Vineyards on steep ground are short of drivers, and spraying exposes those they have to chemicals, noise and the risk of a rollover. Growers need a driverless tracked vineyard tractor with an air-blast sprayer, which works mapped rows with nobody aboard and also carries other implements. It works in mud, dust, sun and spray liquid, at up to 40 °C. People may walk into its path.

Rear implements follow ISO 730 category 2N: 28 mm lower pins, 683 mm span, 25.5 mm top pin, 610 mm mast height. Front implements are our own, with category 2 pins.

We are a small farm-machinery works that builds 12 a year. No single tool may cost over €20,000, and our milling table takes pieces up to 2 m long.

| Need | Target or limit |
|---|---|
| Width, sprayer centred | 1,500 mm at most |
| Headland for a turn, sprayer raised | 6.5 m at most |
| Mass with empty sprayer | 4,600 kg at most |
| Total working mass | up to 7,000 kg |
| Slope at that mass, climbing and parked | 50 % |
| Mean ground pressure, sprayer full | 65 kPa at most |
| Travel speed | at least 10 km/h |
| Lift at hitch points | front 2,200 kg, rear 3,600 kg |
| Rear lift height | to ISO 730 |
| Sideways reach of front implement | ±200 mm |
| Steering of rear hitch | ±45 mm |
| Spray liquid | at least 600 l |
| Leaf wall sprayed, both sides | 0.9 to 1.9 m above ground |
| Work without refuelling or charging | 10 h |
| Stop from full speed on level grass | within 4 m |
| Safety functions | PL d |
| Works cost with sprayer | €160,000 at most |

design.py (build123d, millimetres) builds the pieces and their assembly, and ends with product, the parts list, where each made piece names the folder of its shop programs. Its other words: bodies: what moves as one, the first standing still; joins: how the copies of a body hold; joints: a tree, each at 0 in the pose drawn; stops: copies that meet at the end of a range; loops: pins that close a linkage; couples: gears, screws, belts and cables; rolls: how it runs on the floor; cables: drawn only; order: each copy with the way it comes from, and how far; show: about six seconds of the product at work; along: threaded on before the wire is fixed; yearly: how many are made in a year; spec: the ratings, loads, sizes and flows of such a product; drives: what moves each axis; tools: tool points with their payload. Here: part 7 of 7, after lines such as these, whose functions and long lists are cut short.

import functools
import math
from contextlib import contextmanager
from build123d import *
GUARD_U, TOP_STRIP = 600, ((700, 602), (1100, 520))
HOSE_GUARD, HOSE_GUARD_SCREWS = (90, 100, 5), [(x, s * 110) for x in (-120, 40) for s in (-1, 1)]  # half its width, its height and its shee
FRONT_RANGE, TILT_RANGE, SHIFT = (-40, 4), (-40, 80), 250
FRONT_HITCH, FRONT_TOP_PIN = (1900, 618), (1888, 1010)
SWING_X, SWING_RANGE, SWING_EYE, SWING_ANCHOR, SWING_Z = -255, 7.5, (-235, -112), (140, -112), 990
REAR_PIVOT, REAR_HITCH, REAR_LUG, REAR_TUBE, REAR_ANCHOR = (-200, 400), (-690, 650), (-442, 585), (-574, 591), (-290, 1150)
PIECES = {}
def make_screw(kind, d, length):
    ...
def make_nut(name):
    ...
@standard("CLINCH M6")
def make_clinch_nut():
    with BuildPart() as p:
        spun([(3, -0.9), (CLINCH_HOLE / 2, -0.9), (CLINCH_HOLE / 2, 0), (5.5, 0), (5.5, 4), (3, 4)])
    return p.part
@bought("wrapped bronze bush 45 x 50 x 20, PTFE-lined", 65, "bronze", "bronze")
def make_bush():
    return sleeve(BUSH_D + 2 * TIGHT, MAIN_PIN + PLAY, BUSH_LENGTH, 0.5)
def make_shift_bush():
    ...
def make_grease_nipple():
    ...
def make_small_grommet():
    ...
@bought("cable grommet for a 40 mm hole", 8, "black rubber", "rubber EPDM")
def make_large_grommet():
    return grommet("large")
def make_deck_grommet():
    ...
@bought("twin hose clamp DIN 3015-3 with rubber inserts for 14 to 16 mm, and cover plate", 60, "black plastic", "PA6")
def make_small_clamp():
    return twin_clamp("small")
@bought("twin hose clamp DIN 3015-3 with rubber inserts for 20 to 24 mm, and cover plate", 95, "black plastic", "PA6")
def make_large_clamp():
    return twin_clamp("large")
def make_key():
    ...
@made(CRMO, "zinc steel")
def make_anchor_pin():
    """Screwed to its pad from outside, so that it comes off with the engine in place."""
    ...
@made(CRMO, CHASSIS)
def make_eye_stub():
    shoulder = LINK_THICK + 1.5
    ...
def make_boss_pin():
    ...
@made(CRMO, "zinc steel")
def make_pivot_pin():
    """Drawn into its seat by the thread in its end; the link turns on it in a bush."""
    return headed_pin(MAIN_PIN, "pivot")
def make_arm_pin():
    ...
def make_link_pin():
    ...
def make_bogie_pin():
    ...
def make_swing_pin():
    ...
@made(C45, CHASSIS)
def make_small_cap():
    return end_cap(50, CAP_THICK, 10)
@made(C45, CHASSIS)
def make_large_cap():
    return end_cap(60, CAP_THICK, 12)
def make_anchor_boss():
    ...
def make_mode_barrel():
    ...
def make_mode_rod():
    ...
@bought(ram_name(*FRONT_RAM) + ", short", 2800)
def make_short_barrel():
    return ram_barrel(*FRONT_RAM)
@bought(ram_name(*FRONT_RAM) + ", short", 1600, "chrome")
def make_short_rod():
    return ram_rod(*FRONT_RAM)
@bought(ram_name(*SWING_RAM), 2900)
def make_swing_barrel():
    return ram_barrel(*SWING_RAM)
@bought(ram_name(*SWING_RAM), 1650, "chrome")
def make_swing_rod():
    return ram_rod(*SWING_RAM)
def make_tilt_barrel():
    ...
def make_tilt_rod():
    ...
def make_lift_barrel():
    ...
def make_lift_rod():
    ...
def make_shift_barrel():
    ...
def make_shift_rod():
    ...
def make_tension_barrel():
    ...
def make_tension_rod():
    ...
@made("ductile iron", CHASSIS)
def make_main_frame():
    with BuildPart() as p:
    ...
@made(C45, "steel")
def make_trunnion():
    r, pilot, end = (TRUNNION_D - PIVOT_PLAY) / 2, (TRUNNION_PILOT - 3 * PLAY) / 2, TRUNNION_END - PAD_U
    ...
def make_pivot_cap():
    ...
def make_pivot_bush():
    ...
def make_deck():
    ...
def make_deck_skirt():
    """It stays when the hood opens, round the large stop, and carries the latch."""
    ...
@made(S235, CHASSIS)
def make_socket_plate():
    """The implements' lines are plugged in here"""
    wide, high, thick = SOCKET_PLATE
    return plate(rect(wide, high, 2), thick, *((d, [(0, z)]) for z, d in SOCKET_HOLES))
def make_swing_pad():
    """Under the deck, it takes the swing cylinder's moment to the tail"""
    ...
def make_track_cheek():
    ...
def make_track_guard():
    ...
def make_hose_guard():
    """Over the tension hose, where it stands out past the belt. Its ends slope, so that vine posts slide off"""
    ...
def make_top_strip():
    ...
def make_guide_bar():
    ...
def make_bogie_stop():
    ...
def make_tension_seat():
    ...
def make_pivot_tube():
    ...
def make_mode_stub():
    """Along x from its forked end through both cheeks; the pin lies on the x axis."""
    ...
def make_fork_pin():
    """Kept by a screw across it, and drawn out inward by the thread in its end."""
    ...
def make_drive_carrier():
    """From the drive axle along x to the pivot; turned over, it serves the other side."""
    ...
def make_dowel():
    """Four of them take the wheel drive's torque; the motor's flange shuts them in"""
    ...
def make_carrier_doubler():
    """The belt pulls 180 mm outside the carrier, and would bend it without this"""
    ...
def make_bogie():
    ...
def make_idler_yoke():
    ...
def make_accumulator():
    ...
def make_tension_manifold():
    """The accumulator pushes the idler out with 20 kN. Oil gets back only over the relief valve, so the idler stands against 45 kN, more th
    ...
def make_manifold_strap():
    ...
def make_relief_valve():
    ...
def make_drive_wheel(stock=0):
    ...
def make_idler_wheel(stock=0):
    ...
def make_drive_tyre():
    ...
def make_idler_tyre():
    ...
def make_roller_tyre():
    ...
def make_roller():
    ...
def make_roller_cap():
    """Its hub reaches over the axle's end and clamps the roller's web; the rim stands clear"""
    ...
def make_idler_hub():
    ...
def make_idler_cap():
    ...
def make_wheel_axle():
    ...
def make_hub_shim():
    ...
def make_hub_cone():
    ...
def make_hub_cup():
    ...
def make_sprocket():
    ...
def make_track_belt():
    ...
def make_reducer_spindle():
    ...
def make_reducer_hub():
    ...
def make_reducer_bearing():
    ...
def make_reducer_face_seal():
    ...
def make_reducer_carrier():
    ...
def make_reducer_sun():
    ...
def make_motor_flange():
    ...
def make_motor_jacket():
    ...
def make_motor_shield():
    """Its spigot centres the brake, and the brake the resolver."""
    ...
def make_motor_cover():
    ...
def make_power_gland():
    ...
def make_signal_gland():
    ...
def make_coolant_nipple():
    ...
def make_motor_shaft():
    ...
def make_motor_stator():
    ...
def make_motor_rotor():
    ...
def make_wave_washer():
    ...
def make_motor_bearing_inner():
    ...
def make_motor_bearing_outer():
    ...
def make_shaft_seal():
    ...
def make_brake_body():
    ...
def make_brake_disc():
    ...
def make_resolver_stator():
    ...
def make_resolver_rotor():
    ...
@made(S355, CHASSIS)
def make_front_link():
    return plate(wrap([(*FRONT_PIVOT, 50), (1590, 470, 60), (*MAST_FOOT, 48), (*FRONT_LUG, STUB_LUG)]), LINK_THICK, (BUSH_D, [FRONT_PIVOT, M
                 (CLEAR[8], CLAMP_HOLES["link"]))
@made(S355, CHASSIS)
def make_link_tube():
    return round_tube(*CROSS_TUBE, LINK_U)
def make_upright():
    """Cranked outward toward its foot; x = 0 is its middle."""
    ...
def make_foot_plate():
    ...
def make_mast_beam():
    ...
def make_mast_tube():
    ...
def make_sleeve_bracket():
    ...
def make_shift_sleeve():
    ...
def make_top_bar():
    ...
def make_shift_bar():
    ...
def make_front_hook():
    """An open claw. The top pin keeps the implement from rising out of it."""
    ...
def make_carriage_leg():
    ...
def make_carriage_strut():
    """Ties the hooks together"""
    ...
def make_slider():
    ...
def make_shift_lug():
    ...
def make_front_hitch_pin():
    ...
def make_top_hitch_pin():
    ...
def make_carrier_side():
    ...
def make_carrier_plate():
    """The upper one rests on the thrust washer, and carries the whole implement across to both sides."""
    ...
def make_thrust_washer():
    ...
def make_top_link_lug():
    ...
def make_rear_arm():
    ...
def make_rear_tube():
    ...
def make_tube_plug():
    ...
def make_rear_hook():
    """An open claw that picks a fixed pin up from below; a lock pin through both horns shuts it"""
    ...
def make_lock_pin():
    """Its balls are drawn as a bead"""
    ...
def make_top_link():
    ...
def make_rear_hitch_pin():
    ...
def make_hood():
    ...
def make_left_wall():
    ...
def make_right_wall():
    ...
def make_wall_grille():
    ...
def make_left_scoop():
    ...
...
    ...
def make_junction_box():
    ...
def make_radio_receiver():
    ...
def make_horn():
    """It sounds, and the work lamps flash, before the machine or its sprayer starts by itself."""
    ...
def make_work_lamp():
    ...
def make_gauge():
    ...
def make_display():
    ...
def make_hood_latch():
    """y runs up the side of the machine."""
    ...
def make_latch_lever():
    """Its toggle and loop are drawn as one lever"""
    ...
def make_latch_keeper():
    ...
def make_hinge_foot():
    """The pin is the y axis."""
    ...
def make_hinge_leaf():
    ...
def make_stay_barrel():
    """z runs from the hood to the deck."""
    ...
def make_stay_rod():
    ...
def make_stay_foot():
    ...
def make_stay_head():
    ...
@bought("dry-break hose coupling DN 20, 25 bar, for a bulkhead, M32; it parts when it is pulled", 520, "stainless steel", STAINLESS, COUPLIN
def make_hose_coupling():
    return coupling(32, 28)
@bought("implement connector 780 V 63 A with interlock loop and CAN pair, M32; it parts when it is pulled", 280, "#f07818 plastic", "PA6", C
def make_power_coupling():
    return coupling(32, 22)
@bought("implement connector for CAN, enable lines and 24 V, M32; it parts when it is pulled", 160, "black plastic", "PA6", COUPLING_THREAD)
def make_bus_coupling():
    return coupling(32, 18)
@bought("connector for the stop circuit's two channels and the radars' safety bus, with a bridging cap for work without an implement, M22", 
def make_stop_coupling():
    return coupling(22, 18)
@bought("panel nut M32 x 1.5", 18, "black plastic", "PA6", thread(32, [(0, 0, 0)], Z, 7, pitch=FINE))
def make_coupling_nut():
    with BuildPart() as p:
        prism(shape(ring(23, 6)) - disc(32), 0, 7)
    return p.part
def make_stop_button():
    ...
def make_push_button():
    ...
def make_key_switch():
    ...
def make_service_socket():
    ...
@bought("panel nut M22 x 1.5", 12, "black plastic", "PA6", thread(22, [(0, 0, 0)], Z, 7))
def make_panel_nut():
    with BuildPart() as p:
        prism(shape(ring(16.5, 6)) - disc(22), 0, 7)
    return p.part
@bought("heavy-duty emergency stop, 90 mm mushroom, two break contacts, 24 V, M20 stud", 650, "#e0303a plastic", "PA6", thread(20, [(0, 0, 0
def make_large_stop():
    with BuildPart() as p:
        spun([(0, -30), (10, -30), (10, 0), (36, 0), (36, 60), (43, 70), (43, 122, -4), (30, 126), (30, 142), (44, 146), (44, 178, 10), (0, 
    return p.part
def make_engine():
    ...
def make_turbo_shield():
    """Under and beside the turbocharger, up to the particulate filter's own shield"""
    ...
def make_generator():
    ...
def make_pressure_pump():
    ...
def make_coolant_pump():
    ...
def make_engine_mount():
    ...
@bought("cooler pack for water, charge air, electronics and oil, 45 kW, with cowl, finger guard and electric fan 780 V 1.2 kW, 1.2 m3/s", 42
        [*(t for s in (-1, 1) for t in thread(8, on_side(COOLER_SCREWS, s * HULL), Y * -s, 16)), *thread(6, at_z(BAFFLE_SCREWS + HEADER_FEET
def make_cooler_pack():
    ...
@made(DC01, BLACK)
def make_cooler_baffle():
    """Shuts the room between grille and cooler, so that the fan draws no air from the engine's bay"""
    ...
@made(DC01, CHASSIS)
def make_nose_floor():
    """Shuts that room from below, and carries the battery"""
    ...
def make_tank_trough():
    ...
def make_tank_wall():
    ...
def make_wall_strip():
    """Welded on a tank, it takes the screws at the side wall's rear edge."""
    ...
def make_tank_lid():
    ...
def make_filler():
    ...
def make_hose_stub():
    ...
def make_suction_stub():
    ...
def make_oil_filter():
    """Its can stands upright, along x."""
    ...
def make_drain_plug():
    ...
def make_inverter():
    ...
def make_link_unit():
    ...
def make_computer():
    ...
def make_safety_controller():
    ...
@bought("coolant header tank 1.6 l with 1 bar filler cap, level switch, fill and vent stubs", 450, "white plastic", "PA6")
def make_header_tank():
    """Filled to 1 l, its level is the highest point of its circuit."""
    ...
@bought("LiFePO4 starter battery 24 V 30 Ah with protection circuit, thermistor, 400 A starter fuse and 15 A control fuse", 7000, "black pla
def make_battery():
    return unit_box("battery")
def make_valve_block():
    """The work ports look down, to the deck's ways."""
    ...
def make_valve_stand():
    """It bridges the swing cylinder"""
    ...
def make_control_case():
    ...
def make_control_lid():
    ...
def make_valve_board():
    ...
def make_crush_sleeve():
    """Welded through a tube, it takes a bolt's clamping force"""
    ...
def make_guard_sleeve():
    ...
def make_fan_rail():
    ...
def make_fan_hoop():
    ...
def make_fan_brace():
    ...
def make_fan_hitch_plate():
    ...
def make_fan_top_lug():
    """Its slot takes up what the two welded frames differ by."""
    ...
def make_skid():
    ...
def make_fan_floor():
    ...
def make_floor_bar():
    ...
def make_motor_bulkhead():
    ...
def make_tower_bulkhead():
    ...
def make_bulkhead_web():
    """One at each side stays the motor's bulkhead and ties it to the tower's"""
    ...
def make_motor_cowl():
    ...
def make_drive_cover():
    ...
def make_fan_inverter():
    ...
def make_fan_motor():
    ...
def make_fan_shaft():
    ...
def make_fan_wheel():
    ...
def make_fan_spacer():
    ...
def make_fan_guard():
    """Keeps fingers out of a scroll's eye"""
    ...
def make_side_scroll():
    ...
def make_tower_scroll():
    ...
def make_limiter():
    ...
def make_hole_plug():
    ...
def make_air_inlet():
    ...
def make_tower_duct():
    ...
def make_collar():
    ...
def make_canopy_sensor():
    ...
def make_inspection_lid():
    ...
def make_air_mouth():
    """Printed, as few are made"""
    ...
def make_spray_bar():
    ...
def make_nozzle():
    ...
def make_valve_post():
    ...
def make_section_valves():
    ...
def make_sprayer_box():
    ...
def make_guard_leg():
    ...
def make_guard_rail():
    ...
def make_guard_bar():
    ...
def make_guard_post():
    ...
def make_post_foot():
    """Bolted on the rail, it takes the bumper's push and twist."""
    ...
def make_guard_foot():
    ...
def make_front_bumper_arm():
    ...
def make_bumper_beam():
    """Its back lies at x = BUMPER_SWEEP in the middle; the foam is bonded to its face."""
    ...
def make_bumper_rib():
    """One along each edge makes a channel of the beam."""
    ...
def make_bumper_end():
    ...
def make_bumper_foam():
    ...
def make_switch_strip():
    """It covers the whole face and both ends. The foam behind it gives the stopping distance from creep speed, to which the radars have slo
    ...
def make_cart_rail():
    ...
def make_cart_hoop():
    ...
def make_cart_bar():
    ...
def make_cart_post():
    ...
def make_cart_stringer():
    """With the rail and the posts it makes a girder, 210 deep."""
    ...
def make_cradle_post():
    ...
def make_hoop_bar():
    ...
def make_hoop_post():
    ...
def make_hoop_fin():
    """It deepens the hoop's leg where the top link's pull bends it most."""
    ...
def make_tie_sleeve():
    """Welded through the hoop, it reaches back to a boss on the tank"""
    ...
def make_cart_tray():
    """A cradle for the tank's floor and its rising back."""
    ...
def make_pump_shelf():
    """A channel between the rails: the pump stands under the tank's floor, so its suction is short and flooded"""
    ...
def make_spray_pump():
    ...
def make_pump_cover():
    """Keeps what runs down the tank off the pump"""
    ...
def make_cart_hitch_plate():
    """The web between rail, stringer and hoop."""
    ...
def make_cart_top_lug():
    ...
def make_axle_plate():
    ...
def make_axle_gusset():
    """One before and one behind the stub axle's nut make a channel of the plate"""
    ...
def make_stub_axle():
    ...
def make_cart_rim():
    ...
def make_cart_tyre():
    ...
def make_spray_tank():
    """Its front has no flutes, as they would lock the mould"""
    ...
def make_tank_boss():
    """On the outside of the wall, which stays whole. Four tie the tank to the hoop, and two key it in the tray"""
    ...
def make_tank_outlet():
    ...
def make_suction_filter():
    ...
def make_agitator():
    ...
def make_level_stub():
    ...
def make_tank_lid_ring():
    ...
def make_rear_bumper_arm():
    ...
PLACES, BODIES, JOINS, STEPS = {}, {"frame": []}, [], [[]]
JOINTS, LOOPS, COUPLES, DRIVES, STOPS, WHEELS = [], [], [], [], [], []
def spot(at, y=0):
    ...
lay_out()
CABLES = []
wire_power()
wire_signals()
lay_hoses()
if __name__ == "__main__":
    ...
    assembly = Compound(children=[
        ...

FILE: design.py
        *[place * make_mast_tube() for place in PLACES["Mast tube"]],  # Mast tube
        *[place * make_sleeve_bracket() for place in PLACES["Sleeve bracket"]],  # Sleeve bracket
        *[place * make_shift_sleeve() for place in PLACES["Shift sleeve"]],  # Shift sleeve
        *[place * make_upright() for place in PLACES["Upright"]],  # Upright
        *[place * make_mast_beam() for place in PLACES["Mast beam"]],  # Mast beam
        *[place * make_foot_plate() for place in PLACES["Foot plate"]],  # Foot plate
        *[place * make_shift_bush() for place in PLACES["Shift bush"]],  # Shift bush
        *[place * make_shift_barrel() for place in PLACES["Shift barrel"]],  # Shift barrel
        *[place * make_shift_rod() for place in PLACES["Shift rod"]],  # Shift rod
        *[place * make_slider() for place in PLACES["Slider"]],  # Slider
        *[place * make_carriage_leg() for place in PLACES["Carriage leg"]],  # Carriage leg
        *[place * make_carriage_strut() for place in PLACES["Carriage strut"]],  # Carriage strut
        *[place * make_front_hook() for place in PLACES["Front hook"]],  # Front hook
        *[place * make_screw("ISO4762", 10, 35) for place in PLACES["Cap screw M10x35"]],  # Cap screw M10x35
        *[place * make_shift_lug() for place in PLACES["Shift lug"]],  # Shift lug
        *[place * make_top_bar() for place in PLACES["Top bar"]],  # Top bar
        *[place * make_shift_bar() for place in PLACES["Shift bar"]],  # Shift bar
        *[place * make_screw("ISO4762", 12, 45) for place in PLACES["Cap screw M12x45"]],  # Cap screw M12x45
        *[place * make_tilt_barrel() for place in PLACES["Tilt barrel"]],  # Tilt barrel
        *[place * make_tilt_rod() for place in PLACES["Tilt rod"]],  # Tilt rod
        *[place * make_pivot_tube() for place in PLACES["Pivot tube"]],  # Pivot tube
        *[place * make_track_cheek() for place in PLACES["Track cheek"]],  # Track cheek
        *[place * make_guide_bar() for place in PLACES["Guide bar"]],  # Guide bar
        *[place * make_bogie_stop() for place in PLACES["Bogie stop"]],  # Bogie stop
        *[place * make_tension_seat() for place in PLACES["Tension seat"]],  # Tension seat
        *[place * make_top_strip() for place in PLACES["Top strip"]],  # Top strip
        *[place * make_mode_stub() for place in PLACES["Mode stub"]],  # Mode stub
        *[place * make_track_guard() for place in PLACES["Track guard"]],  # Track guard
        *[place * make_carrier_doubler() for place in PLACES["Carrier doubler"]],  # Carrier doubler
        *[place * make_drive_carrier() for place in PLACES["Drive carrier"]],  # Drive carrier
        *[place * make_dowel() for place in PLACES["Dowel"]],  # Dowel
        *[place * make_grease_nipple() for place in PLACES["Grease nipple"]],  # Grease nipple
        *[place * make_pivot_bush() for place in PLACES["Pivot bush"]],  # Pivot bush
        *[place * make_idler_yoke() for place in PLACES["Idler yoke"]],  # Idler yoke
        *[place * make_tension_barrel() for place in PLACES["Tension barrel"]],  # Tension barrel
        *[place * make_tension_rod() for place in PLACES["Tension rod"]],  # Tension rod
        *[place * make_hub_cup() for place in PLACES["Hub cup"]],  # Hub cup
        *[place * make_hub_cone() for place in PLACES["Hub cone"]],  # Hub cone
        *[place * make_wheel_axle() for place in PLACES["Wheel axle"]],  # Wheel axle
        *[place * make_hub_shim() for place in PLACES["Hub shim"]],  # Hub shim
        *[place * make_bogie() for place in PLACES["Bogie"]],  # Bogie
        *[place * make_bogie_pin() for place in PLACES["Bogie pin"]],  # Bogie pin
        *[place * make_tension_manifold() for place in PLACES["Tension manifold"]],  # Tension manifold
        *[place * make_accumulator() for place in PLACES["Accumulator"]],  # Accumulator
        *[place * make_manifold_strap() for place in PLACES["Manifold strap"]],  # Manifold strap
        *[place * make_screw("ISO4017", 12, 80) for place in PLACES["Bolt M12x80"]],  # Bolt M12x80
        *[place * make_relief_valve() for place in PLACES["Relief valve"]],  # Relief valve
        *[place * make_screw("ISO4762", 8, 55) for place in PLACES["Cap screw M8x55"]],  # Cap screw M8x55

        *[place * make_reducer_hub() for place in PLACES["Reducer hub"]],  # Reducer hub
        *[place * make_reducer_sun() for place in PLACES["Reducer sun"]],  # Reducer sun
        *[place * make_reducer_carrier() for place in PLACES["Reducer carrier"]],  # Reducer carrier
        *[place * make_reducer_spindle() for place in PLACES["Reducer spindle"]],  # Reducer spindle
        *[place * make_reducer_face_seal() for place in PLACES["Reducer face seal"]],  # Reducer face seal
        *[place * make_reducer_bearing() for place in PLACES["Reducer bearing"]],  # Reducer bearing
        *[place * make_sprocket() for place in PLACES["Sprocket"]],  # Sprocket
        *[place * make_screw("ISO4762", 16, 45) for place in PLACES["Cap screw M16x45"]],  # Cap screw M16x45
        *[place * make_drive_wheel() for place in PLACES["Drive wheel"]],  # Drive wheel
        *[place * make_drive_tyre() for place in PLACES["Drive tyre"]],  # Drive tyre
        *[place * make_screw("ISO4762", 16, 35) for place in PLACES["Cap screw M16x35"]],  # Cap screw M16x35
        *[place * make_motor_jacket() for place in PLACES["Motor jacket"]],  # Motor jacket
        *[place * make_motor_stator() for place in PLACES["Motor stator"]],  # Motor stator
        *[place * make_motor_shaft() for place in PLACES["Motor shaft"]],  # Motor shaft
        *[place * make_motor_rotor() for place in PLACES["Motor rotor"]],  # Motor rotor
        *[place * make_motor_bearing_inner() for place in PLACES["Motor bearing inner"]],  # Motor bearing inner
        *[place * make_motor_bearing_outer() for place in PLACES["Motor bearing outer"]],  # Motor bearing outer
        *[place * make_motor_flange() for place in PLACES["Motor flange"]],  # Motor flange
        *[place * make_shaft_seal() for place in PLACES["Shaft seal"]],  # Shaft seal
        *[place * make_wave_washer() for place in PLACES["Wave washer"]],  # Wave washer
        *[place * make_motor_shield() for place in PLACES["Motor shield"]],  # Motor shield
        *[place * make_key() for place in PLACES["Key"]],  # Key
        *[place * make_brake_body() for place in PLACES["Brake body"]],  # Brake body
        *[place * make_brake_disc() for place in PLACES["Brake disc"]],  # Brake disc
        *[place * make_screw("ISO4762", 8, 100) for place in PLACES["Cap screw M8x100"]],  # Cap screw M8x100
        *[place * make_resolver_stator() for place in PLACES["Resolver stator"]],  # Resolver stator
        *[place * make_resolver_rotor() for place in PLACES["Resolver rotor"]],  # Resolver rotor
        *[place * make_screw("ISO4762", 4, 10) for place in PLACES["Cap screw M4x10"]],  # Cap screw M4x10
        *[place * make_motor_cover() for place in PLACES["Motor cover"]],  # Motor cover
        *[place * make_screw("ISO4762", 6, 35) for place in PLACES["Cap screw M6x35"]],  # Cap screw M6x35
        *[place * make_signal_gland() for place in PLACES["Signal gland"]],  # Signal gland
        *[place * make_power_gland() for place in PLACES["Power gland"]],  # Power gland
        *[place * make_coolant_nipple() for place in PLACES["Coolant nipple"]],  # Coolant nipple
        *[place * make_screw("ISO4762", 10, 50) for place in PLACES["Cap screw M10x50"]],  # Cap screw M10x50
        *[place * make_idler_hub() for place in PLACES["Idler hub"]],  # Idler hub
        *[place * make_idler_cap() for place in PLACES["Idler cap"]],  # Idler cap
        *[place * make_screw("ISO4762", 12, 35) for place in PLACES["Cap screw M12x35"]],  # Cap screw M12x35
        *[place * make_idler_wheel() for place in PLACES["Idler wheel"]],  # Idler wheel
        *[place * make_idler_tyre() for place in PLACES["Idler tyre"]],  # Idler tyre
        *[place * make_screw("ISO4762", 10, 45) for place in PLACES["Cap screw M10x45"]],  # Cap screw M10x45
        *[place * make_roller() for place in PLACES["Roller"]],  # Roller
        *[place * make_roller_tyre() for place in PLACES["Roller tyre"]],  # Roller tyre
        *[place * make_roller_cap() for place in PLACES["Roller cap"]],  # Roller cap
        *[place * make_track_belt() for place in PLACES["Track belt"]],  # Track belt
        *[place * make_mode_barrel() for place in PLACES["Mode barrel"]],  # Mode barrel
        *[place * make_mode_rod() for place in PLACES["Mode rod"]],  # Mode rod
        *[place * make_fork_pin() for place in PLACES["Fork pin"]],  # Fork pin
        *[place * make_screw("ISO4762", 8, 65) for place in PLACES["Cap screw M8x65"]],  # Cap screw M8x65
        *[place * make_pivot_cap() for place in PLACES["Pivot cap"]],  # Pivot cap
        *[place * make_screw("ISO4762", 10, 30) for place in PLACES["Cap screw M10x30"]],  # Cap screw M10x30
        *[place * make_hose_guard() for place in PLACES["Hose guard"]],  # Hose guard
        *[place * make_thrust_washer() for place in PLACES["Thrust washer"]],  # Thrust washer
        *[place * make_carrier_side() for place in PLACES["Carrier side"]],  # Carrier side
        *[place * make_carrier_plate() for place in PLACES["Carrier plate"]],  # Carrier plate
        *[place * make_anchor_boss() for place in PLACES["Anchor boss"]],  # Anchor boss
        *[place * make_top_link_lug() for place in PLACES["Top link lug"]],  # Top link lug
        *[place * make_boss_pin() for place in PLACES["Boss pin"]],  # Boss pin
        *[place * make_swing_pin() for place in PLACES["Swing pin"]],  # Swing pin
        *[place * make_rear_tube() for place in PLACES["Rear tube"]],  # Rear tube
        *[place * make_rear_arm() for place in PLACES["Rear arm"]],  # Rear arm
        *[place * make_rear_hook() for place in PLACES["Rear hook"]],  # Rear hook
        *[place * make_tube_plug() for place in PLACES["Tube plug"]],  # Tube plug
        *[place * make_arm_pin() for place in PLACES["Arm pin"]],  # Arm pin
        *[place * make_lift_barrel() for place in PLACES["Lift barrel"]],  # Lift barrel
        *[place * make_lift_rod() for place in PLACES["Lift rod"]],  # Lift rod
        *[place * make_top_link() for place in PLACES["Top link"]],  # Top link
        *[place * make_link_pin() for place in PLACES["Link pin"]],  # Link pin
        *[place * make_deck() for place in PLACES["Deck"]],  # Deck
        *[place * make_swing_pad() for place in PLACES["Swing pad"]],  # Swing pad
        *[place * make_deck_skirt() for place in PLACES["Deck skirt"]],  # Deck skirt
        *[place * make_deck_grommet() for place in PLACES["Deck grommet"]],  # Deck grommet
        *[place * make_engine_mount() for place in PLACES["Engine mount"]],  # Engine mount
        *[place * make_nut("ISO7040 M12") for place in PLACES["Lock nut M12"]],  # Lock nut M12
        *[place * make_engine() for place in PLACES["Engine"]],  # Engine
        *[place * make_turbo_shield() for place in PLACES["Turbo shield"]],  # Turbo shield
        *[place * make_screw("ISO4762", 8, 16) for place in PLACES["Cap screw M8x16"]],  # Cap screw M8x16
        *[place * make_generator() for place in PLACES["Generator"]],  # Generator
        *[place * make_pressure_pump() for place in PLACES["Pressure pump"]],  # Pressure pump
        *[place * make_coolant_pump() for place in PLACES["Coolant pump"]],  # Coolant pump
        *[place * make_screw("ISO4017", 12, 30) for place in PLACES["Bolt M12x30"]],  # Bolt M12x30
        *[place * make_valve_stand() for place in PLACES["Valve stand"]],  # Valve stand
        *[place * make_screw("ISO4762", 6, 12) for place in PLACES["Cap screw M6x12"]],  # Cap screw M6x12
        *[place * make_valve_block() for place in PLACES["Valve block"]],  # Valve block
        *[place * make_inverter() for place in PLACES["Inverter"]],  # Inverter
        *[place * make_screw("ISO4762", 6, 10) for place in PLACES["Cap screw M6x10"]],  # Cap screw M6x10
        *[place * make_link_unit() for place in PLACES["Link unit"]],  # Link unit
        *[place * make_computer() for place in PLACES["Computer"]],  # Computer
        *[place * make_safety_controller() for place in PLACES["Safety controller"]],  # Safety controller
        *[place * make_control_case() for place in PLACES["Control case"]],  # Control case
        *[place * make_valve_board() for place in PLACES["Valve board"]],  # Valve board
        *[place * make_screw("ISO4762", 3, 8) for place in PLACES["Cap screw M3x8"]],  # Cap screw M3x8
        *[place * make_control_lid() for place in PLACES["Control lid"]],  # Control lid
        *[place * make_screw("ISO4762", 4, 12) for place in PLACES["Cap screw M4x12"]],  # Cap screw M4x12
        *[place * make_tank_trough() for place in PLACES["Tank trough"]],  # Tank trough
        *[place * make_tank_lid() for place in PLACES["Tank lid"]],  # Tank lid
        *[place * make_tank_wall() for place in PLACES["Tank wall"]],  # Tank wall
        *[place * make_wall_strip() for place in PLACES["Wall strip"]],  # Wall strip
        *[place * make_filler() for place in PLACES["Filler"]],  # Filler
        *[place * make_suction_stub() for place in PLACES["Suction stub"]],  # Suction stub
        *[place * make_oil_filter() for place in PLACES["Oil filter"]],  # Oil filter
        *[place * make_drain_plug() for place in PLACES["Drain plug"]],  # Drain plug
        *[place * make_hose_stub() for place in PLACES["Hose stub"]],  # Hose stub
        *[place * make_roof() for place in PLACES["Roof"]],  # Roof
        *[place * make_roof_bow() for place in PLACES["Roof bow"]],  # Roof bow
        *[place * make_bow_foot() for place in PLACES["Bow foot"]],  # Bow foot
        *[place * make_stay_barrel() for place in PLACES["Stay barrel"]],  # Stay barrel
        *[place * make_stay_rod() for place in PLACES["Stay rod"]],  # Stay rod
        *[place * make_stay_head() for place in PLACES["Stay head"]],  # Stay head
        *[place * make_stay_foot() for place in PLACES["Stay foot"]],  # Stay foot
        *[place * make_screw("ISO7380", 6, 12) for place in PLACES["Button screw M6x12"]],  # Button screw M6x12
        *[place * make_hood() for place in PLACES["Hood"]],  # Hood
        *[place * make_sensor_arm() for place in PLACES["Sensor arm"]],  # Sensor arm
        *[place * make_sensor_cheek() for place in PLACES["Sensor cheek"]],  # Sensor cheek
        *[place * make_latch_keeper() for place in PLACES["Latch keeper"]],  # Latch keeper
        *[place * make_antenna_pod() for place in PLACES["Antenna pod"]],  # Antenna pod
        *[place * make_nut("ISO4035 M12") for place in PLACES["Thin nut M12"]],  # Thin nut M12
        *[place * make_side_camera() for place in PLACES["Side camera"]],  # Side camera
        *[place * make_work_lamp() for place in PLACES["Work lamp"]],  # Work lamp
        *[place * make_stop_button() for place in PLACES["Stop button"]],  # Stop button
        *[place * make_safety_camera() for place in PLACES["Safety camera"]],  # Safety camera
        *[place * make_junction_box() for place in PLACES["Junction box"]],  # Junction box
        *[place * make_radio_receiver() for place in PLACES["Radio receiver"]],  # Radio receiver
        *[place * make_horn() for place in PLACES["Horn"]],  # Horn
        *[place * make_intake() for place in PLACES["Intake"]],  # Intake
        *[place * make_hinge_leaf() for place in PLACES["Hinge leaf"]],  # Hinge leaf
        *[place * make_hinge_foot() for place in PLACES["Hinge foot"]],  # Hinge foot
        *[place * make_hood_latch() for place in PLACES["Hood latch"]],  # Hood latch
        *[place * make_latch_lever() for place in PLACES["Latch lever"]],  # Latch lever
        *[place * make_right_wall() for place in PLACES["Right wall"]],  # Right wall
        *[place * make_wall_grille() for place in PLACES["Wall grille"]],  # Wall grille
        *[place * make_right_scoop() for place in PLACES["Right scoop"]],  # Right scoop
        *[place * make_control_panel() for place in PLACES["Control panel"]],  # Control panel
        *[place * make_gauge() for place in PLACES["Gauge"]],  # Gauge
        *[place * make_push_button() for place in PLACES["Push button"]],  # Push button
        *[place * make_key_switch() for place in PLACES["Key switch"]],  # Key switch
        *[place * make_display() for place in PLACES["Display"]],  # Display
        *[place * make_service_socket() for place in PLACES["Service socket"]],  # Service socket
        *[place * make_left_wall() for place in PLACES["Left wall"]],  # Left wall
        *[place * make_left_scoop() for place in PLACES["Left scoop"]],  # Left scoop
        *[place * make_hatch() for place in PLACES["Hatch"]],  # Hatch
        *[place * make_hatch_grille() for place in PLACES["Hatch grille"]],  # Hatch grille
        *[place * make_sensor_wing() for place in PLACES["Sensor wing"]],  # Sensor wing
        *[place * make_console() for place in PLACES["Console"]],  # Console
        *[place * make_camera_bracket() for place in PLACES["Camera bracket"]],  # Camera bracket
        *[place * make_wing_grille() for place in PLACES["Wing grille"]],  # Wing grille
        *[place * make_wing_stay() for place in PLACES["Wing stay"]],  # Wing stay
        *[place * make_satellite_antenna() for place in PLACES["Satellite antenna"]],  # Satellite antenna
        *[place * make_small_grommet() for place in PLACES["Small grommet"]],  # Small grommet
        *[place * make_fan_hoop() for place in PLACES["Fan hoop"]],  # Fan hoop
        *[place * make_fan_rail() for place in PLACES["Fan rail"]],  # Fan rail
        *[place * make_crush_sleeve() for place in PLACES["Crush sleeve"]],  # Crush sleeve
        *[place * make_floor_bar() for place in PLACES["Floor bar"]],  # Floor bar
        *[place * make_fan_brace() for place in PLACES["Fan brace"]],  # Fan brace
        *[place * make_fan_hitch_plate() for place in PLACES["Fan hitch plate"]],  # Fan hitch plate
        *[place * make_fan_top_lug() for place in PLACES["Fan top lug"]],  # Fan top lug
        *[place * make_skid() for place in PLACES["Skid"]],  # Skid
        *[place * make_fan_floor() for place in PLACES["Fan floor"]],  # Fan floor
        *[place * make_motor_bulkhead() for place in PLACES["Motor bulkhead"]],  # Motor bulkhead
        *[place * make_tower_bulkhead() for place in PLACES["Tower bulkhead"]],  # Tower bulkhead
        *[place * make_bulkhead_web() for place in PLACES["Bulkhead web"]],  # Bulkhead web
        *[place * make_valve_post() for place in PLACES["Valve post"]],  # Valve post
        *[place * make_side_scroll() for place in PLACES["Side scroll"]],  # Side scroll
        *[place * make_fan_guard() for place in PLACES["Fan guard"]],  # Fan guard
        *[place * make_screw("TAPPING", 3.5, 9.5) for place in PLACES["Tapping screw 3.5x9.5"]],  # Tapping screw 3.5x9.5
        *[place * make_fan_wheel() for place in PLACES["Fan wheel"]],  # Fan wheel
        *[place * make_fan_motor() for place in PLACES["Fan motor"]],  # Fan motor
        *[place * make_fan_shaft() for place in PLACES["Fan shaft"]],  # Fan shaft
        *[place * make_screw("ISO4017", 10, 25) for place in PLACES["Bolt M10x25"]],  # Bolt M10x25
        *[place * make_fan_spacer() for place in PLACES["Fan spacer"]],  # Fan spacer
        *[place * make_tower_scroll() for place in PLACES["Tower scroll"]],  # Tower scroll
        *[place * make_limiter() for place in PLACES["Limiter"]],  # Limiter
        *[place * make_air_inlet() for place in PLACES["Air inlet"]],  # Air inlet
        *[place * make_collar() for place in PLACES["Collar"]],  # Collar
        *[place * make_tower_duct() for place in PLACES["Tower duct"]],  # Tower duct
        *[place * make_canopy_sensor() for place in PLACES["Canopy sensor"]],  # Canopy sensor
        *[place * make_inspection_lid() for place in PLACES["Inspection lid"]],  # Inspection lid
        *[place * make_screw("TAPPING", 4.2, 16) for place in PLACES["Tapping screw 4.2x16"]],  # Tapping screw 4.2x16
        *[place * make_screw("TAPPING", 4.2, 19) for place in PLACES["Tapping screw 4.2x19"]],  # Tapping screw 4.2x19
        *[place * make_screw("ISO7380", 8, 20) for place in PLACES["Button screw M8x20"]],  # Button screw M8x20
        *[place * make_hole_plug() for place in PLACES["Hole plug"]],  # Hole plug
        *[place * make_air_mouth() for place in PLACES["Air mouth"]],  # Air mouth
        *[place * make_spray_bar() for place in PLACES["Spray bar"]],  # Spray bar
        *[place * make_nozzle() for place in PLACES["Nozzle"]],  # Nozzle
        *[place * make_section_valves() for place in PLACES["Section valves"]],  # Section valves
        *[place * make_screw("ISO4017", 10, 55) for place in PLACES["Bolt M10x55"]],  # Bolt M10x55
        *[place * make_sprayer_box() for place in PLACES["Sprayer box"]],  # Sprayer box
        *[place * make_fan_inverter() for place in PLACES["Fan inverter"]],  # Fan inverter
        *[place * make_drive_cover() for place in PLACES["Drive cover"]],  # Drive cover
        *[place * make_motor_cowl() for place in PLACES["Motor cowl"]],  # Motor cowl
        *[place * make_screw("ISO4017", 10, 60) for place in PLACES["Bolt M10x60"]],  # Bolt M10x60
        *[place * make_nut("ISO7040 M10") for place in PLACES["Lock nut M10"]],  # Lock nut M10
        *[place * make_guard_bar() for place in PLACES["Guard bar"]],  # Guard bar
        *[place * make_guard_post() for place in PLACES["Guard post"]],  # Guard post
        *[place * make_post_foot() for place in PLACES["Post foot"]],  # Post foot
        *[place * make_guard_sleeve() for place in PLACES["Guard sleeve"]],  # Guard sleeve
        *[place * make_guard_rail() for place in PLACES["Guard rail"]],  # Guard rail
        *[place * make_guard_leg() for place in PLACES["Guard leg"]],  # Guard leg
        *[place * make_guard_foot() for place in PLACES["Guard foot"]],  # Guard foot
        *[place * make_screw("ISO4017", 10, 65) for place in PLACES["Bolt M10x65"]],  # Bolt M10x65
        *[place * make_bumper_beam() for place in PLACES["Bumper beam"]],  # Bumper beam
        *[place * make_bumper_rib() for place in PLACES["Bumper rib"]],  # Bumper rib
        *[place * make_bumper_end() for place in PLACES["Bumper end"]],  # Bumper end

        *[place * make_front_bumper_arm() for place in PLACES["Front bumper arm"]],  # Front bumper arm
        *[place * make_bumper_foam() for place in PLACES["Bumper foam"]],  # Bumper foam
        *[place * make_switch_strip() for place in PLACES["Switch strip"]],  # Switch strip
        *[place * make_safety_radar() for place in PLACES["Safety radar"]],  # Safety radar
        *[place * make_screw("ISO4017", 10, 80) for place in PLACES["Bolt M10x80"]],  # Bolt M10x80
        *[place * make_front_hitch_pin() for place in PLACES["Front hitch pin"]],  # Front hitch pin
        *[place * make_nut("ISO7040 M20") for place in PLACES["Lock nut M20"]],  # Lock nut M20
        *[place * make_top_hitch_pin() for place in PLACES["Top hitch pin"]],  # Top hitch pin
        *[place * make_cart_rail() for place in PLACES["Cart rail"]],  # Cart rail
        *[place * make_cart_bar() for place in PLACES["Cart bar"]],  # Cart bar
        *[place * make_cart_hoop() for place in PLACES["Cart hoop"]],  # Cart hoop
        *[place * make_cart_post() for place in PLACES["Cart post"]],  # Cart post
        *[place * make_cart_stringer() for place in PLACES["Cart stringer"]],  # Cart stringer
        *[place * make_cradle_post() for place in PLACES["Cradle post"]],  # Cradle post
        *[place * make_hoop_fin() for place in PLACES["Hoop fin"]],  # Hoop fin
        *[place * make_cart_hitch_plate() for place in PLACES["Cart hitch plate"]],  # Cart hitch plate
        *[place * make_axle_plate() for place in PLACES["Axle plate"]],  # Axle plate
        *[place * make_axle_gusset() for place in PLACES["Axle gusset"]],  # Axle gusset
        *[place * make_hoop_bar() for place in PLACES["Hoop bar"]],  # Hoop bar
        *[place * make_hoop_post() for place in PLACES["Hoop post"]],  # Hoop post
        *[place * make_cart_top_lug() for place in PLACES["Cart top lug"]],  # Cart top lug
        *[place * make_tie_sleeve() for place in PLACES["Tie sleeve"]],  # Tie sleeve
        *[place * make_cart_tray() for place in PLACES["Cart tray"]],  # Cart tray
        *[place * make_pump_shelf() for place in PLACES["Pump shelf"]],  # Pump shelf
        *[place * make_rear_bumper_arm() for place in PLACES["Rear bumper arm"]],  # Rear bumper arm
        *[place * make_spray_pump() for place in PLACES["Spray pump"]],  # Spray pump
        *[place * make_screw("ISO4017", 10, 20) for place in PLACES["Bolt M10x20"]],  # Bolt M10x20
        *[place * make_pump_cover() for place in PLACES["Pump cover"]],  # Pump cover
        *[place * make_stub_axle() for place in PLACES["Stub axle"]],  # Stub axle
        *[place * make_cart_rim() for place in PLACES["Cart rim"]],  # Cart rim
        *[place * make_cart_tyre() for place in PLACES["Cart tyre"]],  # Cart tyre
        *[place * make_spray_tank() for place in PLACES["Spray tank"]],  # Spray tank
        *[place * make_tank_outlet() for place in PLACES["Tank outlet"]],  # Tank outlet
        *[place * make_agitator() for place in PLACES["Agitator"]],  # Agitator
        *[place * make_level_stub() for place in PLACES["Level stub"]],  # Level stub
        *[place * make_tank_boss() for place in PLACES["Tank boss"]],  # Tank boss
        *[place * make_screw("ISO4017", 12, 120) for place in PLACES["Bolt M12x120"]],  # Bolt M12x120
        *[place * make_suction_filter() for place in PLACES["Suction filter"]],  # Suction filter
        *[place * make_tank_lid_ring() for place in PLACES["Tank lid ring"]],  # Tank lid ring
        *[place * make_rear_hitch_pin() for place in PLACES["Rear hitch pin"]],  # Rear hitch pin
        *[place * make_lock_pin() for place in PLACES["Lock pin"]],  # Lock pin
    ])

product = {
    "name": "Driverless tracked vineyard tractor with air-blast sprayer",
    "yearly": 12,
    "pieces": {name: PIECES[name] for name in PLACES},
    "bodies": BODIES,
    "joins": JOINS,
    "joints": JOINTS,
    "stops": STOPS,
    "loops": LOOPS,
    "couples": COUPLES,
    "drives": DRIVES,
    "rolls": {"along": [1, 0, 0], "wheels": WHEELS},
    "tools": [{"on": "Front hook-1", "at": list(spot(FRONT_HITCH)), "payload_kg": 2200}, {"on": "Rear hook-1", "at": list(spot(REAR_HITCH)), "payload_kg": 3600}],
    "cables": CABLES,
    "order": STEPS[0],
    "show": [{"move": {"roll": 600, "fan": 720}, "seconds": 1.5},
             {"move": {"front lift": -25, "rear lift": -34}, "seconds": 1.5},
             {"move": {"front shift": SHIFT, "rear swing": SWING_RANGE, "roll": 1200, "fan": 1440}, "seconds": 1.5},
             {"move": {"front shift": -SHIFT, "rear swing": -SWING_RANGE, "roll": 1800, "fan": 2160}, "seconds": 2},
             {"move": {"front shift": 0, "rear swing": 0, "front lift": 0, "rear lift": 8, "front tilt": 60}, "seconds": 1.5}],
    # The spray tank is vented, and bears only its metre of liquid.
    "spec": {"grams": 4100000, "size": [None, 2 * (GUARD_U + 10 + HOSE_GUARD[1]), None],
             "loads": [{"in": "Spray tank-1", "bar": 0.11}]},
}
